We've got a customer who moves blood samples and emergency medicine between hospital sites about 9 km apart. They want an electric multirotor delivery drone. They'll fly the machines with their own crews and pay for every repair. We'd build about 80 a year. It's a premium product, but a bent or broken part mustn't ground an aircraft for days.

It carries 10 kg at 14 m/s, for half an hour of cruise at full load. Take-off mass stays under 45 kg. The cargo space takes three sample carriers of 84 x 240 x 130 mm, two 400 g cold packs of 110 x 190 x 22 and a logger of 35 x 60 x 14. It has to keep them cool for 15 minutes at 30 °C outside. Ready to fly, it fits a 3 m square and stands no higher than 1.1 m. It also has to go through a 1.3 m doorway without tools. If one motor quits at full load, it must still fly to a landing. Design for 2.5 g in gusts and firm landings, and for light rain. Their charging room is set up for 12-cell, 44.4 V packs. They want cellular control with a separate 900 MHz radio as backup, and a stop button for the ground crew. Batteries and cargo change by hand. A damaged arm should be replaced within half an hour with hand tools.

We have printers, lathes, mills, a sheet shop with a brake, forming and routing for plastics, and a bonding and wiring bench. We can buy castings, mouldings, extrusions, forgings, stampings, carbon parts, circuit boards and the usual drone components.

## Design

**Rotors inside three metres**

I start with mass. My budget is 26 kg ready to fly with an empty box. The pieces I end up with add to nearer 30, so I size the drives for 40 kg with cargo, or 392 N of weight. A gust of 2.5 g asks about 160 N of each arm if there are six.

The motor-out rule settles the number of rotors. Four can't balance with one gone. With six, I idle the one opposite and four carry 98 N each. Eight would be gentler on the survivors. But on a circle inside 3 m, with 50 mm between tips, eight propellers can be about 0.79 m across and sweep 4.0 m². Six can sweep 4.4 m² with two fewer drives to buy and repair. Six it is.

I use stock 35 inch propellers, 890 mm over the tips. The side rotors stand 825 mm from the middle and the corner ones at 500 and 885, which leaves a long, narrow hull between them. The closest tips pass 53 mm apart. Over the discs it measures 2.54 by 2.66 m.

In hover each rotor lifts 65 N, which I estimate takes 2.7 N m at 2,115 rpm. That is 600 W at the shaft, and about 4.2 kW or 95 A for the aircraft. An outrunner wound for 80 rpm per volt gives 0.119 N m per amp, so its rated 34 A makes 4.1 N m. With a motor lost, four rotors need about 4.05 N m each. That is level with the rating, on an estimate. Whether the motors stay cool enough isn't shown: one must run at that torque on the bench for as long as a landing takes, or give way to a larger one. Full throttle is estimated at 131 N and 5.4 N m at 3,000 rpm, against a peak of 7.3. Six of those lift twice the weight.

The motors drive the propellers directly. Thrust goes from the bell under the head of a hollow shaft, then through a circlip into the lower 6901 bearing. Each speed controller sits under its motor on a finned cover, in the air the motor draws. In the hull they would heat a closed space, and three phase leads would have to run down every arm.

**Arms that shut under lift**

At 2.54 m wide, fixed arms fail at the door. Arms that unplug would wear six power connectors at every trip. So they fold, and the direction matters. Lift at 2.5 g puts 160 N x 0.545 m = 87 N m on the joint. If the arm folded upward, the catch would hold that over 71 mm, or 1.2 kN. Folding downward, with the pin under the tube, lift presses the sleeve's flange onto the root. The catch then carries only the arm's weight and its jolt on landing.

The pin is a 6 mm shoulder screw. The pull on it is 87 N m / 62 mm = 1.4 kN, or 25 MPa in double shear. Bending governs, at 0.7 kN x 13 mm / 21 mm³ = 430 MPa against a yield of about 1,080. Disc springs squeeze two friction linings with 2.6 kN. At a friction of 0.22 and a mean radius of 7 mm they hold 8 N m. The arm weighs about 7 N m on the hinge, so it stays where it is let go.

The arm is a bought carbon tube, 40 x 38 mm. At the sleeve's mouth it sees 160 N x 485 mm over a section modulus of 1,165 mm³, which is 67 MPa. Stiffness worries me more than strength. I estimate the first bending mode at 27 Hz or under, and hover turns the rotors at 30 to 35 Hz, so every run-up passes through it.

The harness crosses the fold 24 mm from the pin, so folding draws a quarter circle of 38 mm. A long helix in the tube supplies it. A rubber plug in the root holds the hull end still.

Folded, with the blades set across the arms, a corner propeller's tip reaches 252 + 334 = 586 mm from the middle. That makes about 1.18 m overall. The corner blades are turned a further 22° so that neighbours pass each other.

**A flat hub, with everything heavy below it**

A moulded hull would need large tools for 80 aircraft. I use two laser-cut 7075 plates, 1 and 1.5 mm thick and 54 mm apart, with 0.8 mm webs bonded in slots between the arm roots. Carbon plate would save about 0.7 kg of the plates' 1.6. But a new aluminium plate comes off the laser the same day, and a hard knock shows as a bend. The webs and the battery bay are glued on, though, so hub and bay make one bonded spare. We build the first before any aircraft is delivered, and ask the customer to keep it in stock. The canopy and lid are vacuum-formed PC-ABS, which lets the satellite signals through.

Two 12-cell packs of 22 Ah hold 1.95 kWh. One pack would be a 7.5 kg lump and a single point of failure. They are 149 mm high, so they can't go between the plates. They slide into a sheet-metal bay under the hub and onto blind-mating docks. One turn bar locks both. The bay cover's pad has a slot only for the shut bar, but the pad is foam, and a hard push could force it shut over an open one. The packs could then shift on their docks in flight, so an aluminium block bonded to the cover meets the open bar's ribs. It is 24 mm deep and holds the cover 19 mm off, where the turn buttons can't take hold of it. A block as thin as the 10 mm pad would leave 5 mm, and two hands could bend the 3 mm cover that far.

The cargo box hangs below on two rails and slides out forward. A spring pin locks it, and a second pin catches it 25 mm further out. The same extruded Z section serves as rail and runner. The box is laser-cut phenolic laminate bonded to aluminium angles, lined with 10 mm of foam. Three chambers hold the carriers, and the cold packs lie on a perforated shelf above, because cold air sinks. The walls leak about 0.77 m² x 0.04 / 0.01 = 3 W/K. At 25 K for 15 minutes that is 69 kJ. The packs should absorb about 160, at 200 kJ/kg.

The legs must pass the box. Splayed 20°, their inner faces are 190 mm from the middle at the box's top, where its edge is at 182. The skids end up 820 mm apart. A 2.5 g landing puts 245 N on each leg, 220 mm outboard of the clamp that ties it to the battery bay. In 25 x 22 carbon tube that is 88 MPa.

**Wiring and control**

One board of heavy copper splits the battery bus into six fused outputs. Its small supply plugs differ by voltage, so a lead can't be put on the wrong rail. Two modems feed four rod antennas on the corner arms, and the backup radio feeds two whips on the side arms. The stop button under the tail cuts the drives through two contacts. Nobody should reach for it between turning propellers, so arming and stopping in flight go by radio. The ground crew at each site also carries a bought hand-held 900 MHz transmitter, matched to the backup radio, with a stop key under a guard. The flight controller stops the drives only when the key's coded command arrives. Silence is no command, so a lost signal can't cut the drives in flight.

**Building it and paying for repairs**

At 80 aircraft, a piece that each arm has once comes to only 480 a year. Joints and mounts are milled from 6061, the motors' bases, bells and shafts are turned, and antenna holders and skid tees are printed in nylon powder. Casting dies or injection moulds wouldn't earn their cost.

Each arm is built, wired and run on the bench with its root. Then the arms go on the lower plate, followed by the webs, upper plate, battery bay and legs. Flight controller, canopy and lid come next, then box and batteries, with the propellers last. To change an arm, the crew takes out eight lid screws and lifts the canopy, then undoes eight root screws and three plugs.

**Against the brief**

- Payload of 10 kg: the listed contents fit; strength is to be tested. Box and cargo, about 14 kg, hang on six screws 29 mm from the box's sides. At 2.5 g a 2 mm top would see 43 MPa, against about 50 that I allow the laminate. That is thin for a load over people. So the top is 3 mm, which brings it to 43 x (2/3)² = 19 MPa, for about 0.2 kg. The 1.5 mm floor needs a proof load too.
- Half an hour at 14 m/s: to be tested. An estimated 3.1 kW for 0.53 h uses 1.64 of 1.95 kWh.
- Take-off mass: met on the estimate of 40 kg against 45; to be weighed.
- 3 m square and 1.1 m high: met, at 2.54 x 2.66 m and 0.94 m.
- 1.3 m doorway: met, at about 1.18 m, by hand.
- Motor out: missed until the flight controller can land on four rotors. There is enough lift on paper, with almost no margin on continuous torque; to be flown. The four left can't control heading apart from tilt, so the flight controller must let heading go.
- 2.5 g: the fold pins have margin. For the tubes it isn't shown until their maker states what they bear, the arm's with its two 6 mm cable holes. The thin hub plates need a proof load through one arm, and the front bulkhead, about half of which is opening, needs one through a leg. The arms need a tap test, and stiffer tubes if they ring at a speed held in flight.
- Cooling: to be tested. The door seal is squeezed unevenly and may leak. If it does, the door needs stiffer ribs or another latch.
- Light rain: to be tested. The lid has a gasket and the controllers are potted, but the motors are open, so their bearings must be ordered with seals.
- 44.4 V packs: met, with two of 12 cells.
- Both radio links: fitted, but their reach along the 9 km isn't shown. It has to be surveyed, and gaps closed with another cellular network or better-placed 900 MHz ground antennas.
- Stop button: fitted, but out of safe reach while the propellers turn. For that time the crew has the hand-held key, whose range is to be tested at both sites.
- Batteries and cargo by hand: met, with turn buttons, one bar, wing latches and 3.75 kg packs.
- Arm change in half an hour: to be timed.
- No grounding for days: not shown. Spare arms, legs and a bonded hub must lie in stock, which the customer hasn't agreed to yet, and a hub change has to be timed.
- Cost: not costed.

**Still to do**

Release waits for the tests and open points above, and for one thing more. The model that follows doesn't have it yet.

1. Program the landing on four rotors. To be worked out are how the controller notices a dead motor and idles the one opposite, how it steers while the aircraft turns, and how fast that turning may get.

design.py (build123d, millimetres) builds the pieces and their assembly, and ends with product, the parts list, where each made piece names the folder of its shop programs. Its other words: bodies: what moves as one, the first standing still; joins: how the copies of a body hold; joints: a tree, each at 0 in the pose drawn; stops: copies that meet at the end of a range; springs: their two ends; cables: drawn only; order: each copy with the way it comes from, and how far; show: about six seconds of the product at work; carries: the load of its use; yearly: how many are made in a year; spec: the ratings, loads, sizes and flows of such a product; drives: what moves each axis; tools: tool points with their payload; balances: it walks, flies, swims or balances. Part 1 of 4:

FILE: design.py
"""Six-rotor medical delivery drone: folding arms, battery bay and insulated cargo box. The nose is at -y."""
import math

from build123d import *


# ---------------------------------------------------------------- layout
ARM_Z = 790  # plane of the arm tubes
ARM_REACH = 545  # fold to rotor axis
SIDE_FOLD = 280
CORNER_FOLD = (180, 444)
CORNER_ANGLE = 54
PROP_ANGLES = (48, 10, 105, 130, 50, 2)  # rotors 1 to 6, anticlockwise from the right arm; odd ones turn clockwise
CLEAR = {3: 3.4, 4: 4.5}  # clearance holes
CLOSE = 4.2  # hole of an M4 screw that also locates
PITCH = {3: 0.5, 4: 0.7, 5: 0.8, 6: 1, 10: 1}
TIGHT = 0.02  # a dowel's hole, or a socket's mouth, is this much under its size
PILOT = 2  # a tap's hole runs this far past its thread

# ---------------------------------------------------------------- hub
FLOOR_T, ROOF_T, DECK_T, WALL_T = 1, 1.5, 1.5, 0.8  # the airframe's sheets
SKIN_T, PANEL_T, PLATE_T, THICK_T = 1, 1.5, 2, 3  # laminate of box, door and covers
HUB_H = 54  # between the plates
FLOOR_Z = ARM_Z - HUB_H / 2  # top of the lower plate
ROOF_Z = ARM_Z + HUB_H / 2 + ROOF_T  # top of the upper plate
BELLY_Z = FLOOR_Z - FLOOR_T
HUB_OUTLINE = [(200, 34), (167, 105), (167, 240), (156, 362), (109, 396)]  # one quarter
HUB_CORNER = 12
TAB, TAB_PITCH, TAB_PLAY, SLOT_SHARE = 30, 70, 0.2, 0.8
SIDE_WALL_AT, SIDE_WALL_TURN, SIDE_WALL_L, SIDE_WALL_TABS = (151, 187), 3.5, 322, 5  # each wall runs from one arm root to the next
END_WALL_Y, END_WALL_L, END_WALL_TABS, WALL_HOLE = 380, 202, 3, 30
HATCHES = [(152, 150, 170), (300, 100, 70)]  # access openings in the upper plate: y, width, length
POST_D, POST_THREAD, POST_EDGE = 8, 10, 0.3
BATTERY_X = 46
HUB_POSTS = [(BATTERY_X, 45), (137, 95), (81, 171)]  # one quarter; the last steadies the hatch's edge
DRIVER_HOLE = 5  # in the upper plate, over each screw of the leg sockets
LID_SCREWS = [(124, 0), (113, 180), (0, 360)]  # one quarter
GNSS_Y = 250

# ---------------------------------------------------------------- canopy and lid
SHELL_T = 1.3
SKIRT_Z = 755
CANOPY_POST_L = 80
CANOPY_TOP = ROOF_Z + CANOPY_POST_L + SHELL_T
SKIRT_GAP, SKIRT_DRAFT = 9, 3  # skin outside the plates' edge; degrees
TOP_OUTLINE = [(132, 40), (122, 120), (120, 240), (116, 328), (76, 368)]
SKIRT_CORNER, TOP_CORNER = 18, 45
NOTCH_X, NOTCH_PLAY = -80, 1.5  # where the skirt crosses an arm root
RIM_W = 18
GASKET_T, GASKET_SET, LID_SPACER_D = 3, 2, 7  # free, and squeezed down to the spacers round the screws
LID_FLANGE, LID_H, LID_ROUND, LID_BLEND = 15, 44, 45, 1.5
LID_SHEET, PAINT_T = 1.5, 0.1  # the flange keeps the sheet's thickness, and its screws seat on the paint; the dome is drawn thinner
LID_Z = CANOPY_TOP + GASKET_SET

# ---------------------------------------------------------------- fold; x runs out along the arm from the joint face
ROOT_L, ROOT_W, NECK_L, ROOT_CORNER = 135, 48, 85, 8
ROOT_POST, ROOT_NOSE = 9, 1  # corner posts of the cage between the plates, and its lead-in
ROOT_SCREW_X = (ROOT_POST / 2 - ROOT_L, -92.5)  # the outer screws stand three diameters inside the plates' edge
ROOT_SCREWS = [(x, s * (ROOT_W - ROOT_POST) / 2) for x in ROOT_SCREW_X for s in (1, -1)]
CAGE_X = sum(ROOT_SCREW_X) / 2
ROOT_THREAD = 9
NECK_ROOM = (44, -25, 25)  # width, floor, roof
END_WINDOW = (ROOT_W - 2 * ROOT_POST, 42)
R_SMALL, R_MID, R_BIG = 3.5, 6.5, 8.5  # inside corners for mills of 6, 12 and 16
FOLD_Z, FOLD_R, FOLD_PIN, FOLD_PIN_L = -36, 10, 6, 60  # the pin is a shoulder screw to ISO 7379
RUN = 0.05  # play of a pin in its eye
KNUCKLE_W, SIDE_PLAY, PIN_LEAD, STOP_PLAY = 24, 0.2, 0.4, 0.1
FRICTION_D, FRICTION_T = 19.5, 1  # a lining on each cheek of the knuckle
DISCS = (12.5, 6.2, 8.6)  # 9.3 free; their 2.6 kN on two linings give 8 N m, and the arm weighs 7: it stays where it is let go
CHEEK = KNUCKLE_W / 2 + FRICTION_T
BUSH_D, BUSH_FLANGE, BUSH_FLOAT = 10, (23, 1.5), 0.5  # slides in one ear, so that the screw squeezes the knuckle against the other; a flat keeps it from turning
FOLD_SPACER = (10, 6.2, 3)  # the screw's shoulder ends halfway through it, so the lock nut has travel left: it is tightened until the fold slips at 8 N m
BUSH_L = FOLD_PIN_L - FOLD_SPACER[2] / 2 - DISCS[2] - ROOT_W / 2 - CHEEK
FORK_SLOT = (-CHEEK, CHEEK + BUSH_FLANGE[1] + BUSH_FLOAT)
GRIP_T, GRIP_SQUEEZE, GRIP_SLIT = 5, 0.6, 1  # rubber plug that holds the harness in the root
HARNESS_D, HARNESS_Z = 10, -12  # four leads in a braided sleeve, low in the root
POWER_D, SIGNAL_D, COAX_D = 4.2, 3.5, 2.5
LEAD = 0.5  # lead-in chamfer of turned pieces
CATCH_PIVOT, CATCH_PIN_AT, CATCH_PIN = (-22, 34), (22, 35), 5
CATCH_W, CATCH_EAR, CATCH_TAIL, CATCH_TIP, CATCH_LIFT = 14, 6, -60, 72, 16.1
CATCH_HEEL = (-8, -3)  # rests on the root, so that the spring stays loaded while the arm is folded
CATCH_PLAY = 0.25  # between hook and pin while thrust holds the joint shut
CATCH_UNDER = CATCH_PIN_AT[1] + CATCH_PIN / 2 + CATCH_PLAY
SPRING_X, SPRING_D, SPRING_WIRE, SPRING_COILS, SPRING_FREE = -39, 10, 1.2, 4, 18.2  # 26 N at rest, 5 N at the finger
SPRING_BOSS, SPRING_STEP_X, SPRING_POCKET = 3, -32, 10.5  # it stands in a pocket at each end
SPRING_SEATS = (HUB_H / 2, CATCH_UNDER + 3.5)
TUBE_D, TUBE_WALL, TUBE_START = 40, 1, 8
SLEEVE_D, SLEEVE_L, SLEEVE_BORE, FLANGE_T, FLANGE_LOW = 44, 60, 40.2, 4, -20.5
SLEEVE_RIB_L, KNUCKLE_L, PASSAGE_D = 34, 14, 34
SLEEVE_RIVET_X, RIVET_HOLE = 47, 4.1

# ---------------------------------------------------------------- motor mount; about the rotor axis
POD_D, POD_H, POD_WALL, POD_DECK = 92, 48, 1.5, 3
POD_END, MOUNT_END, MOUNT_STOP, MOUNT_BORE = -58, -120, -65, 40.1
MOUNT_PASSAGE = 36  # for the harness; it leaves a shoulder for the tube's end
TUBE_L = ARM_REACH + MOUNT_STOP - TUBE_START
KEEL_W, KEEL_REACH, MOUNT_SCREW_R, MOUNT_SCREW_X, MOUNT_RIVET_X = 14, 30, 25.5, (-113, -99), -75
SLIT_W, SAW_D, SAW_OFF, MOUNT_SLIT_X = 1.5, 50, 7, -92
COVER_SCREWS = [(27, 32), (27, -32), (-36, 29), (-36, -29)]
COVER_THREAD, COVER_T, FIN_H, FIN_W = 7, 2, 4, 2
FINS_X, FINS = -3.5, [(5, 60), (13, 60), (21, 56), (29, 36)]  # y, length
AIR_SLOTS = [(FINS_X, 25, 44, 5, 0), (FINS_X, 36, 28, 9, 0), (34, 0, 34, 11, 90), (-48, 0, 30, 10, 90)]  # the motor's air comes in, and rain runs out: x, y, length, width, turn
LEAD_X, LEAD_SLOT, DECK_VENT_W = -33, (26, 11), 9
LAMP_D, LAMP_Z = 12, 6
ESC_SIZE, ESC_X, ESC_PITCH = (62, 36, 20), -7, 44
MR60, PHASE_AT, PHASE_PITCH = (15, 22, 9), (4, -3), 6.5  # three-pole socket on the controller

# ---------------------------------------------------------------- motor; z = 0 on the mount's deck
BASE_D, BASE_T, BASE_PILOT, BASE_BOSS, BASE_CIRCLE = 88, 3, (30, 2), (50, 7), 40
TOWER_D, TOWER_H, TOWER_SHOULDER, TOWER_BORE = 32, 34, 35, 21
BEARING_BORE, BEARING_D, BEARING_W = 12, 24, 6  # 6901
BEARING_PLAY, JOURNAL_TIGHT = 0.02, 0.006  # seat H7, fine bored, with retaining compound; journal k5, ground
SHAFT_RELIEF = 11.8  # between the journals
BEARING_Z = (3, TOWER_H - BEARING_W)
VENT_R, VENT_W, VENT_ARC, VENTS = 33, 12, 28, 6
STATOR_D, STATOR_Z, STATOR_H, SLOTS, POLES, COIL_END = 80, 8, 24, 24, 28, 2.5
RING_D, RING_Z, RING_H, RING_T, MAGNET_T = 89, 6, 28, 1.5, 2.5
SPACER_D, SPACER_BORE, SPACER_T = 15.5, 12.1, 2  # ground to give the bearings a light preload
BELL_Z, BELL_IN, BELL_TOP, BELL_HUB_D, SEAT_Z = 5, TOWER_H + SPACER_T, 39, 42, 44
BELL_STEP_D, BELL_EDGE, BELL_VENT_R = 85, 2, 32
SHAFT_SEAT, SHAFT_PRESS, SHAFT_BORE, SHAFT_END = 13, 0.04, 8, -2
SPIGOT_D, SPIGOT_H, SPIGOT_PLAY = 15, 8, 0.05
CIRCLIP_GROOVE, CIRCLIP_T, CIRCLIP_SLOT = 11.5, 1, 1.1  # DIN 471
CIRCLIP_Z = BEARING_Z[0] - SPACER_T - CIRCLIP_T
GLUE = 0.06  # play of a bonded seat
BLADE_STAGGER = 22  # the corner propellers are turned by this for folding, so that neighbours pass over each other
PROP_HUB_D, PROP_HUB_H, PROP_CIRCLE, PROP_PLATE_T = 50, 10, 30, 3
BLADE = [(12, 30, 0, 8, 0, 0), (28, 33, 5, 8, 0, 0), (50, 44, 18, 8, 0, 2), (85, 66, 24, 7, 0, 4.5), (135, 78, 20, 6.5, 1, 4.5), (200, 72, 14, 5.5, 3, 4.5), (280, 59, 10, 4.2, 6, 4.5),
         (360, 44, 8, 3, 10, 4.5), (420, 30, 7, 2.2, 13, 4.5), (445, 14, 6, 1.4, 14, 4.5)]  # radius, chord, twist, thickness, rise, camber in % of the chord

# ---------------------------------------------------------------- antennas
HOLDER_X, COLLAR_D, COLLAR_W, COLLAR_SCREW_Z, COLLAR_LUG = 216, 48, 24, 28, 14
ROD_X, ROD_Z, ROD_D, ROD_L = 40, -52, 22, 178
WHIP_Z, WHIP_KNEE, WHIP_L = -34, 13, 155
COAX_HOLE, HOLDER_WALL, HOLDER_BOSS = 6, 2.5, (19, 8, 8)
SMA_D, SMA_PITCH, SMA_L, SMA_GRIP, SMA_TAIL = 6.35, 0.706, 9.5, 4.5, (4, 8)  # SMA, 1/4-36 UNS
SMA_FLANGE, SMA_HOLES, SMA_SCREW, SMA_PILOT = (16, 5.7, 1.6), 12.2, 2.2, 1.8
ANTENNA_DROP = SMA_L - SMA_GRIP

# ---------------------------------------------------------------- landing gear
SKID_X, SKID_Z, SKID_L, LEG_Y, SPLAY = 410, 22, 760, 212, 20
LEG_D, LEG_WALL, SKID_WALL, LEG_L, LEG_BORE, LEG_RING = 25, 1.5, 1, 760, 25.1, 31
LEG_SPAN = (BELLY_Z - SKID_Z) / math.cos(math.radians(SPLAY))
LEG_TOP_X = SKID_X - LEG_SPAN * math.sin(math.radians(SPLAY))
SOCKET_W, SOCKET_TOP, SOCKET_STOP, SOCKET_SHOULDER, SOCKET_L = 32, (-24, 26), 12, 18, 62
SOCKET_SCREWS = [(x, y) for x in (-19, 19) for y in (-10.5, 10.5)]
SOCKET_THREAD, SOCKET_PASSAGE, SOCKET_SCREW_AT, SOCKET_SLIT = 8.2, 20, 52, 44
LEG_KEEL_W, LEG_KEEL, LEG_SCREW_R = 12, 23.5, 18.5
CLAMP_Z, CLAMP_H, CLAMP_PITCH, CLAMP_THREAD, CLAMP_HOLE = 628, 20, 21, 8, (-22.5, 12)
TEE_D, TEE_L, TEE_H, TEE_BOLT_Z, TEE_FLATS = 32, 56, 62, 42, 33
TEE_FLOOR = LEG_SPAN - SOCKET_STOP - LEG_L
FOOT_D, FOOT_L, FOOT_END = 44, 130, 12

# ---------------------------------------------------------------- battery bay
DECK_Z = 596  # underside
DECK_TOP = DECK_Z + DECK_T
BAY_H = BELLY_Z - DECK_TOP
BAY_X, BAY_Y = 143, 177  # inside faces of walls and bulkheads
BAY_FRONT = -BAY_Y - DECK_T
DECK_SIZE, DECK_WING, DECK_WINDOW = (300, 372), (380, 56), (64, 130)
WALL_TABS, HEAD_TOP_TAB, HEAD_LOW_TAB = (55, 135), 60, 116
RAIL_X, RAIL_PITCH, RAIL_L = 120, 150, 330
RAIL_T, RAIL_H, RAIL_BACK, RAIL_WEB, RAIL_LIP, RAIL_PLAY = 2.5, 5.5, 7.5, 10.5, 20.5, 0.8
RAIL_TAPER, RAIL_MITRE, RAIL_LAND = (5, 25), 60, 1.5  # each end is a lead-in, sideways and upward
RUNNER_X = RAIL_X + RAIL_WEB + RAIL_LIP + RAIL_PLAY  # close to the box's side, which carries the load
STOP_AT = (RAIL_X + 18.5, RAIL_L / 2 + 3.5)
GUIDE, GUIDE_T, GUIDE_L, GUIDE_PITCH = 15, 1, 270, 2 * HUB_POSTS[0][1]
BATTERY_SIZE, BATTERY_REAR, BATTERY_NOSE = (76, 290, 149), 140, (5, 20, 3)  # its nose tapers, and finds the guides
HANDLE, HANDLE_W, HANDLE_H = 23, 24, 110
DOCK_Z, DOCK_SIZE, DOCK_NOSE, DOCK_PITCH, DOCK_FLOAT = 680, (60, 70), (40, 24, 12), 40, 0.8
GROMMET_Y, GROMMET_HOLE, GROMMET_BORE, GROMMET_FLANGE = 152, 25, 19, (31, 2)
BAY_MOUTH = (176, 151)
BAY_COVER, PAD_T = (210, 156), 10
COVER_BLOCK, COVER_BLOCK_DROP = (30, 16, 24), 17  # its middle lies this far under the battery latch's, before the ribs of an open one
BUTTON_X, BUTTON_Z, BUTTON_SIZE, BUTTON_TONGUE = 124, (640, 708), (18, 62), 27
LATCH_HUB, LATCH_HUB_D, LATCH_T, LATCH_RIB, LATCH_RIB_GAP, LATCH_BORE, TONGUE_W = 2.4, 9, 3, (5, 7), 16, 5.1, 16
LATCH_RAMP, WING_HUB_D = 1.2, 16
WASHER_T = 0.8
LATCH_NUT = (18, 6)  # bonded behind the panel; its wide face takes the screw's torque
BAR_SIZE, BAR_RIB, BAR_PLAY, BAR_POST = (13, 44), (13, 20), 0.3, 10  # turn bar across both packs: it turns only when they are home
BAR_Y = BATTERY_REAR - BATTERY_SIZE[1] - BAR_PLAY + LATCH_HUB + WASHER_T  # front face of its post
PLUNGER_X, BLOCK_SIZE, BLOCK_PITCH, BLOCK_THREAD = 172, (32, 16, 16), 24, 8
STRIKE_W, STRIKE_H, STRIKE_FACE, STRIKE_RAMP, STRIKE_TOE, STRIKE_PITCH = 10, 4, -12, (11, 22), 0.5, 14  # ramped tooth on the box
PLUNGERS = [(PLUNGER_X, -14.7), (-PLUNGER_X, -40)]  # the lock, and a safety catch that stops the box 25 further out

# ---------------------------------------------------------------- cargo box
BOX_W, BOX_D, BOX_H, BOX_TOP = 362, 422, 350, 590
BOX_FLOOR = BOX_TOP - BOX_H
BOX_MID = BOX_TOP - BOX_H / 2
ANGLE_W, ANGLE_T = 20, 1
LINER_T = 10
REAR_ANGLE_W, REAR_ANGLE_L = 10, 320  # inside, round the back wall; the liners give over them
LINER_L = BOX_D - ANGLE_T
INNER_W, INNER_H = BOX_W - 2 * SKIN_T, BOX_H - PANEL_T - THICK_T
ROOM_W, ROOM_H = INNER_W - 2 * LINER_T, INNER_H - 2 * LINER_T
ROOM_Z = BOX_FLOOR + PANEL_T + LINER_T
SHELF_D, DIVIDER_H, DIVIDER_T, CHAMBER = 282, 150, 6, 106
CARRIER, COLD_PACK, LOGGER, COLD_PACK_X = (84, 240, 130), (110, 190, 22), (35, 60, 14), 90
NEST_T, TRAY_T, TRAY_SIZE, POCKET_PLAY = 15, 10, (310, 216), 2  # foam with a pocket for each thing in the box
SHELF_HOLE, SHELF_HOLE_PITCH = 44, 60
SHELF_Z = ROOM_Z + NEST_T + DIVIDER_H
FRAME_FRONT = -BOX_D / 2 - THICK_T
FRAME_T, FRAME_R, FRAME_FLANGE = 1.2, 1.2, 15  # its flanges are bonded 12 deep inside the four walls; the liners give over them
FRAME_RELIEF, FRAME_RELIEF_R = 3, 0.5  # at each corner, filled by the adhesive
FRAME_BACK, FRAME_MID = FRAME_FRONT + FRAME_T, (PANEL_T - THICK_T) / 2  # the floor is thinner than the top
DOOR_W, DOOR_H, SEAL_W, BOX_MOUTH, PLUG_SIZE = 332, 318, 10, (308, 296), (300, 288)
SEAL_T, SEAL_SET = 6, 3.5  # free, and the least gap; semi-closed sealing foam, 4 kPa at half its height
SEAL_SINK = 0.8
DOOR_RIB_W, DOOR_RIB_L = 10, 290  # angles over and under the plug, which keep the door flat on its seal
DOOR_FRONT = FRAME_FRONT - SEAL_SET - PLATE_T
HINGE_X, HINGE_R, HINGE_PIN, HINGE_Z, DOOR_SWING = 188, 5.5, 5, 102, 110
HINGE_Y = DOOR_FRONT - HINGE_R
STRAP_L, STRAP_W, STRAP_T, STRAP_HEEL, STRAP_SCREWS = 56, 18, 6, 8, (-50, -40)
FORK_H, FORK_BACK, FORK_SCREWS = 40, -20, (-16, 15)
FORK_FLOOR, FORK_NOSE = HINGE_R + 0.3, STRAP_HEEL + 0.5
KEY_NOTCH, KEY_NOTCH_Z = (25, 76), 86  # in the side liners: a key reaches the screws of forks and keepers
WING_X, WING_Z, WING_LOBE, WING_TONGUE = -117, 76, (26, 23), 61
KEEPER_X, KEEPER_W, KEEPER_LOW, KEEPER_SCREWS, KEEPER_RELIEF = -174, 13, -26, (-13, -21), 3.2
KEEPER_GAP = FRAME_FRONT - DOOR_FRONT + WASHER_T + LATCH_HUB + LATCH_T
BLIND_M3 = 6

# ---------------------------------------------------------------- electronics
BOARD_Y, BOARD_SIZE, BOARD_T, BOARD_LIFT, BOARD_CORNER = -146, (110, 140), 1.6, 6, 3
BOARD_HOLES = [(s * x, y) for x, y in ((31, 36), (49, -65)) for s in (1, -1)]
BOARD_TOP = FLOOR_Z + BOARD_LIFT + BOARD_T
OUTLET_Y = (20, -10, -40)  # on the board: rear, side and front arm
INLET_X = (33, 11, -11, -33)
SIGNAL_X, HEADER_Y, FEED_Y, RAILS_Y, COLUMN, SMALL_PLUG_H = 31.5, -62, 36, -32, 18, 10  # latched plugs: arms, throttles, the converters' feed and their three outlets
XT60, XT90, PLUG_L = (17.5, 15.5, 8), (27, 21, 10), 16
XT60_PINS, XT90_PINS = (15.4, 7.2, 2.7), (24, 10.9, 3.8)  # behind the mouth, pitch, hole
MODULES = {"Main switch": ((110, 55, 36), 50, [(0, 97)]), "Radio": ((56, 40, 18), 40, [(0, 0)]), "Modem": ((70, 50, 20), 50, [(0, -250), (0, 250)]),
           "Camera": ((34, 30, 24), 26, [(-24, -345)]), "Rangefinder": ((34, 30, 24), 26, [(24, -345)])}  # size, screw pitch, places
LENS_D, MODULE_THREAD = 15, 6
STOP_Y, STOP_HOLE = 335, 16.2
DAMPERS, DAMPER_H, DAMPER_PLATE = (64, 96), 12, (80, 112)
DAMPER_BALL, DAMPER_NECK, DAMPER_LIP, DAMPER_BORE = 14, 7, (9, 2), 4.5
PILOT_SIZE, PILOT_PITCH = (44, 84, 26), 30
GNSS_STUD = 8
PILOT_Z = ROOF_Z + DAMPER_H + PANEL_T

# ---------------------------------------------------------------- catalogue parts
EMERGENCY_STOP_D = 16  # threaded body in the hole
EMERGENCY_STOP_COLLAR = 20  # collar diameter
EMERGENCY_STOP_COLLAR_H = 5  # collar height
EMERGENCY_STOP_HEAD = 30  # mushroom head diameter
EMERGENCY_STOP_HEAD_H = 14  # head height
EMERGENCY_STOP_RISE = 27  # head's top above the panel
EMERGENCY_STOP_TRAVEL = 4  # travel to the latch
EMERGENCY_STOP_PANEL = 2  # the fixing ring stands this far behind the collar, as sold
EMERGENCY_STOP_MAX_PANEL = 3.5  # thickest panel
EMERGENCY_STOP_NUT = 20  # fixing ring diameter
EMERGENCY_STOP_NUT_H = 4  # fixing ring height
EMERGENCY_STOP_DEEP = 28  # depth behind the panel's front, without solder tabs
EMERGENCY_STOP_BLOCK_W = 8.8  # width of one contact block
EMERGENCY_STOP_BLOCK_L = 17.8  # length of the contact blocks
EMERGENCY_STOP_BLOCKS = 2  # contact blocks side by side
EMERGENCY_STOP_TERM_W = 2.8  # solder tab's width
EMERGENCY_STOP_TERM_T = 0.5  # solder tab's thickness
EMERGENCY_STOP_TERM_L = 6  # solder tab's length
BLIND_RIVET_D = 4  # body diameter
BLIND_RIVET_GRIP = 3.2  # sleeve and tube
BLIND_RIVET_HEAD = 8.4  # head diameter
BLIND_RIVET_RIM = 0.59  # thickness of the head's rim, over the sheet
BLIND_RIVET_CROWN = 1.7  # height of the head over the sheet
BLIND_RIVET_BULB = 5.8  # diameter of the set blind end
BLIND_RIVET_MANDREL = 2.45  # mandrel diameter
INDEX_PLUNGER_D = 10  # body's thread
INDEX_PLUNGER_PITCH = 1  # thread pitch, fine
INDEX_PLUNGER_PIN = 5  # pin diameter, hardened, -0.02 to -0.05
INDEX_PLUNGER_TRAVEL = 5  # the pin stands out by, and draws back by
INDEX_PLUNGER_THREAD = 17  # thread length under the hexagon
INDEX_PLUNGER_AF = 13  # hexagon across flats
INDEX_PLUNGER_HEX = 6  # hexagon height
INDEX_PLUNGER_KNOB = 21  # knob diameter
INDEX_PLUNGER_KNOBH = 20  # knob height
CIRCLIP_LUG = 3.3  # height of the lugs, across the ring
CIRCLIP_B = 1.8  # ring's width opposite the gap
CIRCLIP_HOLE = 1.7  # plier holes
CIRCLIP_WIDE = 3.4  # width of a lug, along the ring
CIRCLIP_GAP = 3.3  # gap between the lugs, fitted

LOW = (Align.CENTER, Align.CENTER, Align.MIN)
HIGH = (Align.CENTER, Align.CENTER, Align.MAX)
UP, DOWN, RIGHT, LEFT, BACK, FRONT = (0, 0, 1), (0, 0, -1), (1, 0, 0), (-1, 0, 0), (0, 1, 0), (0, -1, 0)
SIDES = (1, -1)


# ================================================================ helpers
def facing(point, way):
    """A place whose z points that way."""
    return Location(Plane(point, z_dir=way))


def polar(r, degrees):
    return r * math.cos(math.radians(degrees)), r * math.sin(math.radians(degrees))


def fourfold(points):
    """Points of one quarter, mirrored in x and y."""
    return list(dict.fromkeys((sx * x, sy * y) for x, y in points for sx in SIDES for sy in SIDES))


def grid(size):
    return fourfold([(size[0] / 2, size[1] / 2)])


def around(quarter, grow=0.0):
    """The whole outline from its first quarter, moved outward by grow."""
    half = quarter + [(-x, y) for x, y in quarter[::-1]]
    ring = [Vector(p) for p in half + [(-x, -y) for x, y in half]]
    out = []
    for before, corner, after in zip(ring[-1:] + ring, ring, ring[1:] + ring[:1]):
        n1, n2 = ((b - a).normalized().cross(Vector(UP)) for a, b in ((before, corner), (corner, after)))
        out.append(tuple(corner + (n1 + n2) * (grow / (1 + n1.dot(n2))))[:2])
    return out


def rounded(points, radius):
    with BuildSketch() as outline:
        Polygon(*points, align=None)
        fillet(outline.vertices(), radius)
    return outline.sketch


def near(sketch, *points):
    """The corners of a sketch that lie nearest to these points."""
    return [sketch.vertices().sort_by_distance((*p, 0))[0] for p in points]


def bore(point, way, d, depth, lead=0.0):
    """A round hole from point along way, with a lead-in chamfer if asked."""
    with Locations(facing(point, way)):
        Cylinder(d / 2, depth, align=LOW, mode=Mode.SUBTRACT)
        if lead:
            Cone(d / 2 + lead, d / 2 - lead, 2 * lead, align=LOW, mode=Mode.SUBTRACT)


def tapped(point, way, d, depth):
    """A blind tapped hole with its pilot."""
    bore(point, way, d, depth)
    bore(point, way, d - PITCH[d], depth + PILOT)


def holes(points, d):
    with Locations(*points):
        Circle(d / 2, mode=Mode.SUBTRACT)


def slots(places, wall, plate):
    """Slots that take the tabs of a wall. A thick plate's are as narrow as the beam cuts them, and the adhesive fills the rest."""
    with Locations(*places):
        Rectangle(TAB + TAB_PLAY, max(wall + TAB_PLAY, SLOT_SHARE * plate), mode=Mode.SUBTRACT)


def turned(profile):
    """A solid of revolution about z from (radius, z) corners."""
    with BuildPart() as piece:
        with BuildSketch(Plane.XZ):
            Polygon(*profile, align=None)
        revolve(axis=Axis.Z)
    return piece.part


def ring(outer, inner, height):
    with BuildPart() as piece:
        with BuildSketch():
            Circle(outer / 2)
            Circle(inner / 2, mode=Mode.SUBTRACT)
        extrude(amount=height)
    return piece.part


def panel(width, height, thickness, corner=0.0, cuts=()):
    """A flat rectangle with round holes: (points, diameter) each."""
    with BuildPart() as piece:
        with BuildSketch():
            RectangleRounded(width, height, corner) if corner else Rectangle(width, height)
            for points, d in cuts:
                holes(points, d)
        extrude(amount=thickness)
    return piece.part


def keeled(d, width, reach, blend, turn=0.0):
    """A ring's outside with a keel toward +x, blended in."""
    root = math.sqrt(d**2 - width**2) / 2
    with BuildSketch() as section:
        Circle(d / 2)
        Rectangle(reach, width, align=(Align.MIN, Align.CENTER))
        fillet(near(section, (root, width / 2), (root, -width / 2)), blend)
    return section.sketch.rotate(Axis.Z, turn)


def clamp_screw_hole(point, way, d, keel):
    """Across a slit keel, from the side that way points to: spot face, clearance, and thread in the far half."""
    middle, way = Vector(point), Vector(way)
    bore(middle + way * keel / 2, way, 2 * d + 0.5, keel)
    bore(middle, way, CLEAR[d], keel)
    bore(middle, -way, d, keel)


# ================================================================ places
ARMS = [Pos(x, y, ARM_Z) * Rot(0, 0, turn) for x, y, turn in (
    (SIDE_FOLD, 0, 0), (CORNER_FOLD[0], CORNER_FOLD[1], CORNER_ANGLE), (-CORNER_FOLD[0], CORNER_FOLD[1], 180 - CORNER_ANGLE),
    (-SIDE_FOLD, 0, 180), (-CORNER_FOLD[0], -CORNER_FOLD[1], 180 + CORNER_ANGLE), (CORNER_FOLD[0], -CORNER_FOLD[1], -CORNER_ANGLE))]
WHIP_ARMS, ROD_ARMS = (0, 3), (1, 2, 4, 5)
PODS = [arm * Pos(ARM_REACH, 0, 0) for arm in ARMS]
MOTORS = [pod * Pos(0, 0, POD_H / 2) for pod in PODS]
ROTORS = [Pos(motor.position) * Rot(0, 0, turn) for motor, turn in zip(MOTORS, PROP_ANGLES)]
HOLDERS = [arm * Pos(HOLDER_X, 0, 0) for arm in ARMS]
JACKS = [place * (Pos(0, 0, WHIP_Z) if k in WHIP_ARMS else Pos(ROD_X, 0, ROD_Z)) for k, place in enumerate(HOLDERS)]
CORNERS = [(sx, sy) for sx in SIDES for sy in SIDES]
SOCKETS = [Pos(sx * LEG_TOP_X, sy * LEG_Y, BELLY_Z) * Rot(0, 0, 90 - 90 * sx) for sx, sy in CORNERS]
LEG_AXIS = Rot(0, -SPLAY, 0)  # in a socket: z runs up the leg
TEES = [socket * LEG_AXIS * Pos(0, 0, -LEG_SPAN) for socket in SOCKETS]
CLAMPS = [socket * LEG_AXIS * Pos(0, 0, (CLAMP_Z - BELLY_Z) / math.cos(math.radians(SPLAY))) * Rot(0, 0, 90 * sx * sy) for socket, (sx, sy) in zip(SOCKETS, CORNERS)]
CLAMP_FOOT = LEG_Y + BAY_FRONT
CLAMP_SCREWS = [clamp * facing((-CLAMP_FOOT - DECK_T, s * CLAMP_PITCH / 2, 0), LEFT) for clamp in CLAMPS for s in SIDES]
SIDE_WALLS = [Pos(sx * SIDE_WALL_AT[0], sy * SIDE_WALL_AT[1]) * Rot(0, 0, 90 + sx * sy * SIDE_WALL_TURN) for sx, sy in CORNERS]
END_WALLS = [Pos(0, s * END_WALL_Y) for s in SIDES]
RAIL_POSTS = [(s * RAIL_X, y) for s in SIDES for y in (-RAIL_PITCH, 0, RAIL_PITCH)]
MIDDLE_POSTS = [(0, RAIL_PITCH), (0, BAR_Y + BAR_POST / 2)]  # they carry the deck between the batteries; the front one is square, and holds their latch
BAY_POSTS = RAIL_POSTS + MIDDLE_POSTS
RUNNER_SCREWS = [(s * RUNNER_X, y) for s in SIDES for y in (-RAIL_PITCH, 0, RAIL_PITCH)]
GUIDE_X = (-2 * BATTERY_X, 0, 2 * BATTERY_X)
GUIDE_SCREWS = [(x, s * GUIDE_PITCH / 2) for x in GUIDE_X for s in SIDES]
BLOCK_SCREWS = [(x + s * BLOCK_PITCH / 2, y) for x, y in PLUNGERS for s in SIDES]
STRIKE_SCREWS = fourfold([(PLUNGER_X, STRIKE_PITCH / 2)])
STOP_SCREWS = [(s * STOP_AT[0], STOP_AT[1]) for s in SIDES]
MODULE_SCREWS = [(x + s * pitch / 2, y) for _, pitch, places in MODULES.values() for x, y in places for s in SIDES]
BOARD_SCREWS = [(x, BOARD_Y + y) for x, y in BOARD_HOLES]
CANOPY_POSTS = fourfold(LID_SCREWS) + fourfold([(0, GNSS_Y)])
STAND = Rot(90, 0, 0)  # a flat piece stood up across y: its z points to the front
ALONG = Rot(0, 0, 90) * STAND  # a flat piece stood up along y: its z points to the right
BUTTONS = [Pos(s * BUTTON_X, BAY_FRONT, z) * STAND * Rot(0, 0, 90 - 90 * s) for s in SIDES for z in BUTTON_Z]
WINGS = [Pos(WING_X, DOOR_FRONT, BOX_MID + s * WING_Z) * STAND for s in SIDES]
FRAME_HOLES = [(HINGE_X + FORK_SCREWS[0], s * HINGE_Z + t * FORK_SCREWS[1] - FRAME_MID) for s in SIDES for t in SIDES] + [(KEEPER_X, s * WING_Z + z - FRAME_MID) for s in SIDES for z in KEEPER_SCREWS]
REAR_EDGES = {"Box floor-1": (0, INNER_H), "Box side-2": (90, INNER_W), "Box top-1": (180, INNER_H), "Box side-1": (270, INNER_W)}
REAR_ANGLES = [Pos(0, BOX_D / 2, ROOM_Z + ROOM_H / 2) * Rot(0, turn, 0) * Pos(0, 0, -across / 2) * Rot(0, 0, -90) for turn, across in REAR_EDGES.values()]
DOOR_RIBS = [Pos(0, DOOR_FRONT + PLATE_T, BOX_MID) * Rot(0, turn, 0) * Pos(0, 0, -PLUG_SIZE[1] / 2 - ANGLE_T) * Rot(0, 0, 90) for turn in (0, 180)]
BAR = Pos(0, BAR_Y, DOCK_Z) * STAND * Rot(0, 0, 90)
LATCHES = BUTTONS + WINGS + [BAR]
HINGES = [Pos(HINGE_X, HINGE_Y, BOX_MID + s * HINGE_Z) for s in SIDES]
OUTLETS = [Pos(s * BOARD_SIZE[0] / 2, BOARD_Y + OUTLET_Y[row], BOARD_TOP) * Rot(0, 0, 90 - 90 * s) for s, row in ((1, 1), (1, 0), (-1, 0), (-1, 1), (-1, 2), (1, 2))]
INLETS = [Pos(x, BOARD_Y + BOARD_SIZE[1] / 2, BOARD_TOP) * Rot(0, 0, 90) for x in INLET_X]
PHASE = Pos(*PHASE_AT, ESC_SIZE[2]) * Rot(0, 0, 90)  # over the mount's cover


def spot(place, x=0.0, y=0.0, z=0.0):
    """Where a point of that place lies."""
    return tuple((place * Pos(x, y, z)).position)


def heading(place, way):
    return tuple(Vector(spot(place, *way)) - place.position)


# ================================================================ hub
def along_wall(count):
    return [Pos((k - (count - 1) / 2) * TAB_PITCH, 0) for k in range(count)]


def hub_plate(thickness):
    """What the two plates share: outline, screws of the roots and posts, slots of the walls."""
    with BuildSketch() as plate:
        add(rounded(around(HUB_OUTLINE), HUB_CORNER))
        holes([spot(arm, *p)[:2] for arm in ARMS for p in ROOT_SCREWS], CLOSE)
        holes(fourfold(HUB_POSTS), CLEAR[4])
        slots([wall * tab for walls, tabs in ((SIDE_WALLS, SIDE_WALL_TABS), (END_WALLS, END_WALL_TABS)) for wall in walls for tab in along_wall(tabs)], WALL_T, thickness)
    return plate.sketch


def bay_slots(head_tab, thickness):
    slots([Pos(p) * Rot(0, 0, 90) for p in fourfold([(BAY_X + WALL_T / 2, y) for y in WALL_TABS])], WALL_T, thickness)
    slots(fourfold([(head_tab, BAY_Y + DECK_T / 2)]), DECK_T, thickness)


def make_lower_plate():
    with BuildPart() as plate:
        with BuildSketch():
            add(hub_plate(FLOOR_T))
            holes([spot(socket, *p)[:2] for socket in SOCKETS for p in SOCKET_SCREWS] + BAY_POSTS, CLEAR[4])
            holes(MODULE_SCREWS + BOARD_SCREWS, CLEAR[3])
            holes([(s * BATTERY_X, GROMMET_Y) for s in SIDES], GROMMET_HOLE)
            holes(MODULES["Camera"][2] + MODULES["Rangefinder"][2], LENS_D + 1)
            holes([(0, STOP_Y)], STOP_HOLE)
            bay_slots(HEAD_TOP_TAB, FLOOR_T)
        extrude(amount=FLOOR_T)
    return plate.part


def make_upper_plate():
    with BuildPart() as plate:
        with BuildSketch():
            add(hub_plate(ROOF_T))
            holes(CANOPY_POSTS, CLEAR[4])
            holes(grid(DAMPERS), DAMPER_NECK)
            holes([spot(socket, *p)[:2] for socket in SOCKETS for p in SOCKET_SCREWS], DRIVER_HOLE)
            for y, width, length in HATCHES:
                with Locations((0, y), (0, -y)):
                    RectangleRounded(width, length, 30, mode=Mode.SUBTRACT)
        extrude(amount=ROOF_T)
    return plate.part


def hub_wall(length, tabs):
    """A shear web: it is whole under each tab, and lightened between them."""
    with BuildPart() as wall:
        with BuildSketch():
            Rectangle(length, HUB_H)
            with Locations(*along_wall(tabs)):
                Rectangle(TAB, HUB_H + 2 * FLOOR_T)
            holes(along_wall(tabs - 1), WALL_HOLE)
        extrude(amount=WALL_T)
    return wall.part


def make_side_wall():
    return hub_wall(SIDE_WALL_L, SIDE_WALL_TABS)


def make_end_wall():
    return hub_wall(END_WALL_L, END_WALL_TABS)


def post(length):
    with BuildPart() as piece:
        Cylinder(POST_D / 2, length, align=LOW)
        chamfer(piece.edges().filter_by(GeomType.CIRCLE), POST_EDGE)
        tapped((0, 0, 0), UP, 4, POST_THREAD)
        tapped((0, 0, length), DOWN, 4, POST_THREAD)
    return piece.part


def make_hub_post():
    return post(HUB_H)


def make_canopy_post():
    return post(CANOPY_POST_L)


def make_bay_post():
    return post(BAY_H)


def make_latch_post():
    with BuildPart() as piece:
        Box(BAR_POST, BAR_POST, BAY_H, align=LOW)
        tapped((0, 0, 0), UP, 4, POST_THREAD)
        tapped((0, 0, BAY_H), DOWN, 4, POST_THREAD)
        bore((0, -BAR_POST / 2, DOCK_Z - DECK_TOP), BACK, 4, BAR_POST)  # M4
    return piece.part


def canopy_body(wall=0.0):
    """The canopy's skin, or with a wall the room inside it: a drafted skirt that rolls in toward the top. It starts below the trim line."""
    sections = []
    for share in (-0.1, 0.1, 0.3, 0.5, 0.7, 0.85, 1):
        roll, z = max(share, 0) ** 4, (CANOPY_TOP - SKIRT_Z) * share
        inset = wall * (1 - 0.55 * roll)
        skirt = around(HUB_OUTLINE, SKIRT_GAP - z * math.tan(math.radians(SKIRT_DRAFT)) - inset)
        points = [(a[0] + (b[0] - a[0]) * roll, a[1] + (b[1] - a[1]) * roll) for a, b in zip(skirt, around(TOP_OUTLINE, -inset))]
        sections.append(Pos(0, 0, z - wall * roll) * rounded(points, SKIRT_CORNER + (TOP_CORNER - SKIRT_CORNER) * roll - inset))
    with BuildPart() as skin:
        loft(sections)
    return skin.part


def service_opening():
    return rounded(around(TOP_OUTLINE, -RIM_W), TOP_CORNER - RIM_W)


def make_canopy():
    with BuildPart() as canopy:
        add(canopy_body())
        split(bisect_by=Plane.XY)
        add(canopy_body(SHELL_T), mode=Mode.SUBTRACT)
        with BuildSketch(Plane.XY.offset(CANOPY_TOP - SKIRT_Z)):  # service opening under the lid
            add(service_opening())
            with Locations(*fourfold(LID_SCREWS)):
                Circle(CLEAR[4] / 2)
        extrude(amount=-2 * SHELL_T, mode=Mode.SUBTRACT)
        with Locations(*[Pos(0, 0, -SKIRT_Z) * arm * Pos(NOTCH_X, 0, HUB_H / 2 + NOTCH_PLAY) for arm in ARMS]):  # the arms come out here
            Box(30, ROOT_W + 2 * NOTCH_PLAY, 2 * HUB_H, align=HIGH, mode=Mode.SUBTRACT)
    return canopy.part


def lid_dome(wall=0.0):
    """The lid's dome, or the room in it; it starts a little under the flange."""
    foot = around(TOP_OUTLINE, -LID_FLANGE)
    wide, long = max(x for x, _ in foot), max(y for _, y in foot)
    sections = []
    for degrees in (0, 15, 30, 45, 60, 76):
        out, rise = polar(1, degrees)
        z = (LID_H - wall) * rise - 1
        inset = LID_ROUND - (LID_ROUND - wall) * out + 0.08 * z
        sections.append(Pos(0, 0, z) * rounded([(x * (1 - inset / wide), y * (1 - inset / long)) for x, y in foot], TOP_CORNER - LID_FLANGE - wall))
    with BuildPart() as dome:
        loft(sections)
    return dome.part


def make_lid():
    with BuildPart() as lid:
        add(lid_dome())
        split(bisect_by=Plane.XY.offset(SHELL_T / 2))
        with BuildSketch():
            add(rounded(around(TOP_OUTLINE), TOP_CORNER))
            holes(fourfold(LID_SCREWS), CLEAR[4])
        extrude(amount=LID_SHEET)
        fillet(lid.faces().filter_by(Plane.XY).sort_by(Axis.Z)[1].inner_wires().sort_by(SortBy.LENGTH)[-1].edges(), LID_BLEND)
        add(lid_dome(SHELL_T), mode=Mode.SUBTRACT)
    return lid.part


def make_lid_gasket():
    with BuildPart() as gasket:
        with BuildSketch():
            add(rounded(around(TOP_OUTLINE, -1), TOP_CORNER - 1))
            add(rounded(around(TOP_OUTLINE, -LID_FLANGE - 1), TOP_CORNER - LID_FLANGE), mode=Mode.SUBTRACT)
            holes(fourfold(LID_SCREWS), LID_SPACER_D + 0.2)
        extrude(amount=GASKET_T)
    return gasket.part


def make_damper_plate():
    return panel(*DAMPER_PLATE, PANEL_T, 8, [(grid(DAMPERS), DAMPER_NECK), (grid((PILOT_PITCH, 0)), CLEAR[3])])


def make_power_board():
    outlets = [(s * (BOARD_SIZE[0] / 2 - XT60_PINS[0]), y + t * XT60_PINS[1] / 2) for y in OUTLET_Y for s in SIDES for t in SIDES]
    inlets = [(x + t * XT90_PINS[1] / 2, BOARD_SIZE[1] / 2 - XT90_PINS[0]) for x in INLET_X for t in SIDES]
    return panel(*BOARD_SIZE, BOARD_T, BOARD_CORNER, [(BOARD_HOLES, 3.2), (outlets, XT60_PINS[2]), (inlets, XT90_PINS[2])])


# ================================================================ fold
def make_arm_root():
    top, lug = HUB_H / 2, FOLD_Z - FOLD_R
    width, floor, roof = NECK_ROOM
    window = ROOT_SCREW_X[1] - ROOT_SCREW_X[0] - ROOT_POST
    with BuildPart() as root:
        with BuildSketch(Plane.XZ) as side:  # body with the hinge lug below
            Polygon((-ROOT_L, -top), (-26, -top), (-15, lug), (0, lug), (0, top), (-ROOT_L, top), align=None)
            with Locations((0, FOLD_Z)):
                Circle(FOLD_R)
            fillet(near(side, (-26, -top), (-15, lug)), 8)
            fillet(near(side, (0, FOLD_Z + FOLD_R)), R_SMALL)
            chamfer(near(side, (-ROOT_L, top), (-ROOT_L, -top)), ROOT_NOSE)
        extrude(amount=ROOT_W / 2, both=True)
        with BuildSketch(Plane.YZ.offset(-NECK_L)):  # the neck's shoulders are rounded
            with Locations((0, top)):
                Rectangle(ROOT_W + 2, 2 * ROOT_CORNER)
            RectangleRounded(ROOT_W, HUB_H, ROOT_CORNER, mode=Mode.SUBTRACT)
        extrude(amount=NECK_L, mode=Mode.SUBTRACT)
        with BuildSketch(Plane.XZ) as ears:  # the catch turns between these
            x, z = CATCH_PIVOT
            Polygon((x - 35, top - 1), (x + 21, top - 1), (x + 21, top), (x + 14, top), (x + 5, z + CATCH_EAR), (x - 6, z + CATCH_EAR), (x - 30, top), (x - 35, top), align=None)
            fillet(near(ears, (x + 14, top), (x - 30, top), (x + 5, z + CATCH_EAR), (x - 6, z + CATCH_EAR)), R_MID)
        extrude(amount=KNUCKLE_W / 2, both=True)
        with Locations((CATCH_PIVOT[0], 0, top + SPRING_BOSS)):  # the catch's slot; its floor is higher round the spring
            Box(70, CATCH_W + 2 * SIDE_PLAY, 20, align=LOW, mode=Mode.SUBTRACT)
        with BuildSketch(Plane.XY.offset(top)):
            with Locations((SPRING_STEP_X, 0)):
                RectangleRounded(50, CATCH_W + 2 * SIDE_PLAY, R_SMALL, align=(Align.MIN, Align.CENTER))
        extrude(amount=SPRING_BOSS, mode=Mode.SUBTRACT)
        with BuildSketch(Plane.YZ.offset(FOLD_R)):  # cable room in the neck
            with Locations((0, (floor + roof) / 2)):
                RectangleRounded(width, roof - floor, R_BIG)
        extrude(amount=-NECK_L - FOLD_R, mode=Mode.SUBTRACT)
        with BuildSketch(Plane.YZ.offset(-ROOT_L)):  # three windows leave a cage between the plates
            RectangleRounded(*END_WINDOW, R_MID)
        extrude(amount=ROOT_L - NECK_L, mode=Mode.SUBTRACT)
        with BuildSketch(Plane.XZ):
            with Locations((CAGE_X, 0)):
                RectangleRounded(window, 44, R_MID)
        extrude(amount=ROOT_W, both=True, mode=Mode.SUBTRACT)
        with BuildSketch():
            with Locations((CAGE_X, 0)):
                RectangleRounded(window, 38, R_MID)
        extrude(amount=HUB_H, both=True, mode=Mode.SUBTRACT)
        with Locations((-FOLD_R - STOP_PLAY, FORK_SLOT[0], floor + 5)):  # the knuckle's slot; its back wall stops the folded arm, and keys the bush
            Box(3 * FOLD_R, FORK_SLOT[1] - FORK_SLOT[0], 30, align=(Align.MIN, Align.MIN, Align.MAX), mode=Mode.SUBTRACT)
        bore((0, ROOT_W / 2, FOLD_Z), FRONT, BUSH_D, ROOT_W / 2, PIN_LEAD)
        bore((0, 0, FOLD_Z), FRONT, FOLD_PIN + RUN, ROOT_W / 2)
        bore((CATCH_PIVOT[0], KNUCKLE_W / 2, CATCH_PIVOT[1]), FRONT, CATCH_PIN - TIGHT, KNUCKLE_W, PIN_LEAD)
        bore((SPRING_X, 0, SPRING_SEATS[0]), UP, SPRING_POCKET, 2 * SPRING_BOSS)
        for x, y in ROOT_SCREWS:
            tapped((x, y, top), DOWN, 4, ROOT_THREAD)
            tapped((x, y, -top), UP, 4, ROOT_THREAD)
    return root.part

def make_arm_sleeve():
    top, lug = HUB_H / 2, FOLD_Z - FOLD_R
    x, z = CATCH_PIN_AT
    with BuildPart() as sleeve:
        with BuildSketch(Plane.YZ):
            add(keeled(SLEEVE_D, KNUCKLE_W, z + CATCH_EAR, R_MID, 90))
        extrude(amount=SLEEVE_RIB_L)
        with BuildSketch(Plane.YZ):
            add(keeled(SLEEVE_D, KNUCKLE_W, -lug, R_MID, -90))
        extrude(amount=KNUCKLE_L)
        with BuildSketch(Plane.YZ):
            Circle(SLEEVE_D / 2)
        extrude(amount=SLEEVE_L)
        with BuildSketch(Plane.YZ) as flange:  # thrust presses it on the root
            with Locations((0, FLANGE_LOW)):
                Rectangle(ROOT_W, top - FLANGE_LOW, align=(Align.CENTER, Align.MIN))
                Rectangle(KNUCKLE_W, 10, align=(Align.CENTER, Align.MAX))
            Rectangle(KNUCKLE_W, z, align=(Align.CENTER, Align.MIN))
            fillet(near(flange, (ROOT_W / 2, top), (-ROOT_W / 2, top)), ROOT_CORNER)
            fillet(near(flange, *[(s * w / 2, FLANGE_LOW) for s in SIDES for w in (ROOT_W, KNUCKLE_W)], *[(s * KNUCKLE_W / 2, top) for s in SIDES]), R_SMALL)
        extrude(amount=FLANGE_T)
        with BuildSketch(Plane.XZ) as knuckle:
            Polygon((0, lug), (1, lug), (1, -19), (0, -19), align=None)
            with Locations((0, FOLD_Z)):
                Circle(FOLD_R)
            fillet(near(knuckle, (0, FOLD_Z + FOLD_R)), R_MID)
        extrude(amount=KNUCKLE_W / 2, both=True)
        with BuildSketch(Plane.XZ) as trim:  # the ears and the knuckle's heel are sloped off
            Polygon((-1, top + 2), (-1, 50), (SLEEVE_RIB_L + 3, 50), (SLEEVE_RIB_L + 3, top - 1), (x + 5, z + CATCH_EAR - 0.5), (x - 6, z + CATCH_EAR - 0.5), align=None)
            fillet(near(trim, (x + 5, z + CATCH_EAR), (x - 6, z + CATCH_EAR)), R_MID)
            Polygon((FOLD_R - 1, lug - 1), (KNUCKLE_L + 1, lug - 1), (KNUCKLE_L + 1, lug + 11), align=None)
        extrude(amount=KNUCKLE_W, both=True, mode=Mode.SUBTRACT)
        with Locations((x, 0, top)):
            Box(70, CATCH_W + 2 * SIDE_PLAY, 20, align=LOW, mode=Mode.SUBTRACT)
        bore((SLEEVE_L, 0, 0), LEFT, SLEEVE_BORE, SLEEVE_L - TUBE_START, 0.6)
        bore((0, 0, 0), RIGHT, PASSAGE_D, TUBE_START, 1)
        bore((0, KNUCKLE_W / 2, FOLD_Z), FRONT, FOLD_PIN + RUN, KNUCKLE_W, PIN_LEAD)
        bore((x, KNUCKLE_W / 2, z), FRONT, CATCH_PIN - TIGHT, KNUCKLE_W, PIN_LEAD)
        bore((SLEEVE_RIVET_X, 0, 0), BACK, RIVET_HOLE, SLEEVE_D)
    return sleeve.part


def make_catch():
    px, pz = CATCH_PIVOT
    hook, under, over = CATCH_PIN_AT[0] + CATCH_PIN / 2 + CATCH_PLAY, CATCH_UNDER, CATCH_UNDER + 6
    low, heel = HUB_H / 2 + 2, [(x, HUB_H / 2) for x in CATCH_HEEL]
    with BuildPart() as catch:
        with BuildSketch(Plane.XZ) as side:  # spring tail, pivot boss, heel, hook with its ramp, finger tail
            Polygon((CATCH_TAIL, under), (px - 9, under), (px - 5, low - 0.5), (px + 5, low - 0.5), *heel, (2, under), (hook, under), (hook, low), (hook + 2.5, low),
                    (hook + 20, over - 3.5), (CATCH_TIP, over), (CATCH_TIP, over + 3), (hook + 14, over), (CATCH_TAIL, over), align=None)
            fillet(near(side, (hook, under)), 2.2)
            fillet(near(side, (px - 9, under), (2, under), (hook + 20, over - 3.5), (hook + 14, over), (px - 5, low), (px + 5, low)), 4)
            fillet(near(side, (CATCH_TIP, over), (CATCH_TIP, over + 3), (CATCH_TAIL, over)), 1.2)
        extrude(amount=CATCH_W / 2, both=True)
        bore((px, CATCH_W / 2, pz), FRONT, CATCH_PIN + RUN, CATCH_W, PIN_LEAD)
        bore((SPRING_X, 0, SPRING_SEATS[1]), DOWN, SPRING_POCKET, 5)
    return catch.part


def make_catch_spring():
    return ring(SPRING_D, SPRING_D - 2 * SPRING_WIRE, SPRING_SEATS[1] - SPRING_SEATS[0])


def fold_bush_profile():
    """(radius, z) of the outside, from the end under the screw's head to the flange on the knuckle."""
    r, flange = (BUSH_D - RUN) / 2, BUSH_FLANGE[0] / 2
    return [(r - 0.3, BUSH_L), (r, BUSH_L - 0.3), (r, BUSH_FLANGE[1]), (flange, BUSH_FLANGE[1]), (flange, 0)]


def make_fold_bush():
    with BuildPart() as bush:
        add(turned(fold_bush_profile() + [((FOLD_PIN + RUN) / 2, 0), ((FOLD_PIN + RUN) / 2, BUSH_L)]))
        split(bisect_by=Plane.YZ.offset(-FOLD_R))
    return bush.part


def make_friction_washer():
    return ring(FRICTION_D, FOLD_PIN + 0.4, FRICTION_T)


def make_harness_grip():
    """The harness is laid in through its slit, and is held when it is pushed into the root's window."""
    with BuildPart() as grip:
        with BuildSketch():
            RectangleRounded(END_WINDOW[0] + GRIP_SQUEEZE, END_WINDOW[1] + GRIP_SQUEEZE, R_MID)
            with Locations((0, HARNESS_Z)):
                Circle((HARNESS_D - 0.2) / 2, mode=Mode.SUBTRACT)
                Rectangle(END_WINDOW[0], GRIP_SLIT, align=(Align.MIN, Align.CENTER), mode=Mode.SUBTRACT)
        extrude(amount=GRIP_T)
    return grip.part


# ================================================================ motor mount
def pod_outline(inset=0.0, end=POD_END):
    """The pod in plan: round under the motor, drawn in toward the tube."""
    r, corner = POD_D / 2, Vector(POD_END, SLEEVE_D / 2 + 0.5)
    turn = math.degrees(math.atan2(corner.Y, corner.X) - math.acos(r / corner.length))
    x, y = polar(r - inset, turn)
    half = y + (x - end) / math.tan(math.radians(turn))
    with BuildSketch() as outline:
        with BuildLine():
            ThreePointArc((x, -y), (r - inset, 0), (x, y))
            Polyline((x, y), (end, half), (end, -half), (x, -y))
        make_face()
    return outline.sketch


def make_motor_mount():
    with BuildPart() as mount:
        extrude(pod_outline(), amount=POD_H / 2, both=True)
        with BuildSketch(Plane.YZ.offset(POD_END)):  # split clamp for the tube
            add(keeled(SLEEVE_D, KEEL_W, KEEL_REACH, R_BIG, -90))
        extrude(amount=MOUNT_END - POD_END)
        with BuildSketch(Plane.XY.offset(-POD_H / 2)) as room:  # for the speed controller
            add(pod_outline(POD_WALL, POD_END + 3))
            holes(COVER_SCREWS, 8)
            fillet(room.vertices().filter_by(lambda v: v.X < POD_END + 4 or any(math.dist((v.X, v.Y), p) < 4.1 for p in COVER_SCREWS)), R_MID)
        extrude(amount=POD_H - POD_DECK, mode=Mode.SUBTRACT)
        with BuildSketch(Plane.XY.offset(POD_H / 2)):  # the deck is open under each vent of the motor
            add(vents(VENT_R, DECK_VENT_W))
            Circle(BASE_PILOT[0] / 2 + 0.05)
            with PolarLocations(BASE_CIRCLE / 2, 4, 45):
                Circle(CLEAR[4] / 2)
            with Locations((LEAD_X, 0)):
                SlotOverall(*LEAD_SLOT, rotation=90)
        extrude(amount=-POD_DECK, mode=Mode.SUBTRACT)
        bore((MOUNT_END, 0, 0), RIGHT, MOUNT_BORE, MOUNT_STOP - MOUNT_END, 0.6)
        bore((MOUNT_STOP, 0, 0), RIGHT, MOUNT_PASSAGE, POD_END + 4 - MOUNT_STOP)
        with BuildSketch(Plane.XZ):  # sawn slit
            SlotCenterPoint((MOUNT_END, -KEEL_REACH - SAW_OFF), (MOUNT_SLIT_X, -KEEL_REACH - SAW_OFF), SAW_D)
        extrude(amount=SLIT_W / 2, both=True, mode=Mode.SUBTRACT)
        for x in MOUNT_SCREW_X:
            clamp_screw_hole((x, 0, -MOUNT_SCREW_R), BACK, 3, KEEL_W)
        bore((MOUNT_RIVET_X, 0, 0), BACK, RIVET_HOLE, SLEEVE_D)
        bore((POD_D / 2, 0, LAMP_Z), LEFT, LAMP_D + 0.1, 3 * POD_WALL)
        for x, y in COVER_SCREWS:
            tapped((x, y, -POD_H / 2), UP, 3, COVER_THREAD)
    return mount.part


def make_mount_cover():
    with BuildPart() as cover:
        with BuildSketch():
            add(pod_outline(0, POD_END + 0.5))
            holes(COVER_SCREWS + [(ESC_X + s * ESC_PITCH / 2, 0) for s in SIDES], CLEAR[3])
            for x, y, length, width, turn in AIR_SLOTS:
                with Locations(*{(x, y), (x, -y)}):
                    SlotOverall(length, width, rotation=turn, mode=Mode.SUBTRACT)
        extrude(amount=-COVER_T)
        with BuildSketch(Plane.XY.offset(-COVER_T)):  # the controller's heat leaves by these fins
            for y, length in FINS:
                with Locations((FINS_X, y), (FINS_X, -y)):
                    SlotOverall(length, FIN_W)
        extrude(amount=-FIN_H)
    return cover.part


# ================================================================ motor
def vents(radius, width=VENT_W):
    with BuildSketch() as windows:
        for k in range(VENTS):
            SlotArc(Edge.make_circle(radius, start_angle=-VENT_ARC / 2, end_angle=VENT_ARC / 2).rotate(Axis.Z, k * 360 / VENTS), width)
    return windows.sketch


def motor_base_profile():
    """(radius, z) of the outside and of the bore, each from its end face: underside, then tower."""
    pilot, boss, seat, tower = BASE_PILOT[0] / 2, BASE_BOSS[0] / 2, (BEARING_D + BEARING_PLAY) / 2, (TOWER_D - GLUE) / 2
    low, lower_seat = -BASE_PILOT[1], BEARING_Z[0] + BEARING_W
    return ([(pilot - LEAD, low), (pilot, low + LEAD), (pilot, 0), (BASE_D / 2, 0)],
            [(tower - LEAD, TOWER_H), (tower, TOWER_H - LEAD), (tower, STATOR_Z), (TOWER_SHOULDER / 2, STATOR_Z), (TOWER_SHOULDER / 2, BASE_BOSS[1]), (boss, BASE_BOSS[1]), (boss, BASE_T), (BASE_D / 2, BASE_T)],
            [(seat + LEAD, low), (seat, low + LEAD), (seat, lower_seat), (TOWER_BORE / 2, lower_seat)],
            [(seat + LEAD, TOWER_H), (seat, TOWER_H - LEAD), (seat, BEARING_Z[1]), (TOWER_BORE / 2, BEARING_Z[1])])


def make_motor_base():
    under, over, lower_bore, upper_bore = motor_base_profile()
    with BuildPart() as base:
        add(turned(under + over[::-1] + upper_bore + lower_bore[::-1]))
        extrude(vents(VENT_R), amount=BASE_T, dir=UP, mode=Mode.SUBTRACT)
        with PolarLocations(BASE_CIRCLE / 2, 4, 45):
            Cylinder(2, BASE_BOSS[1], align=LOW, mode=Mode.SUBTRACT)  # M4
    return base.part
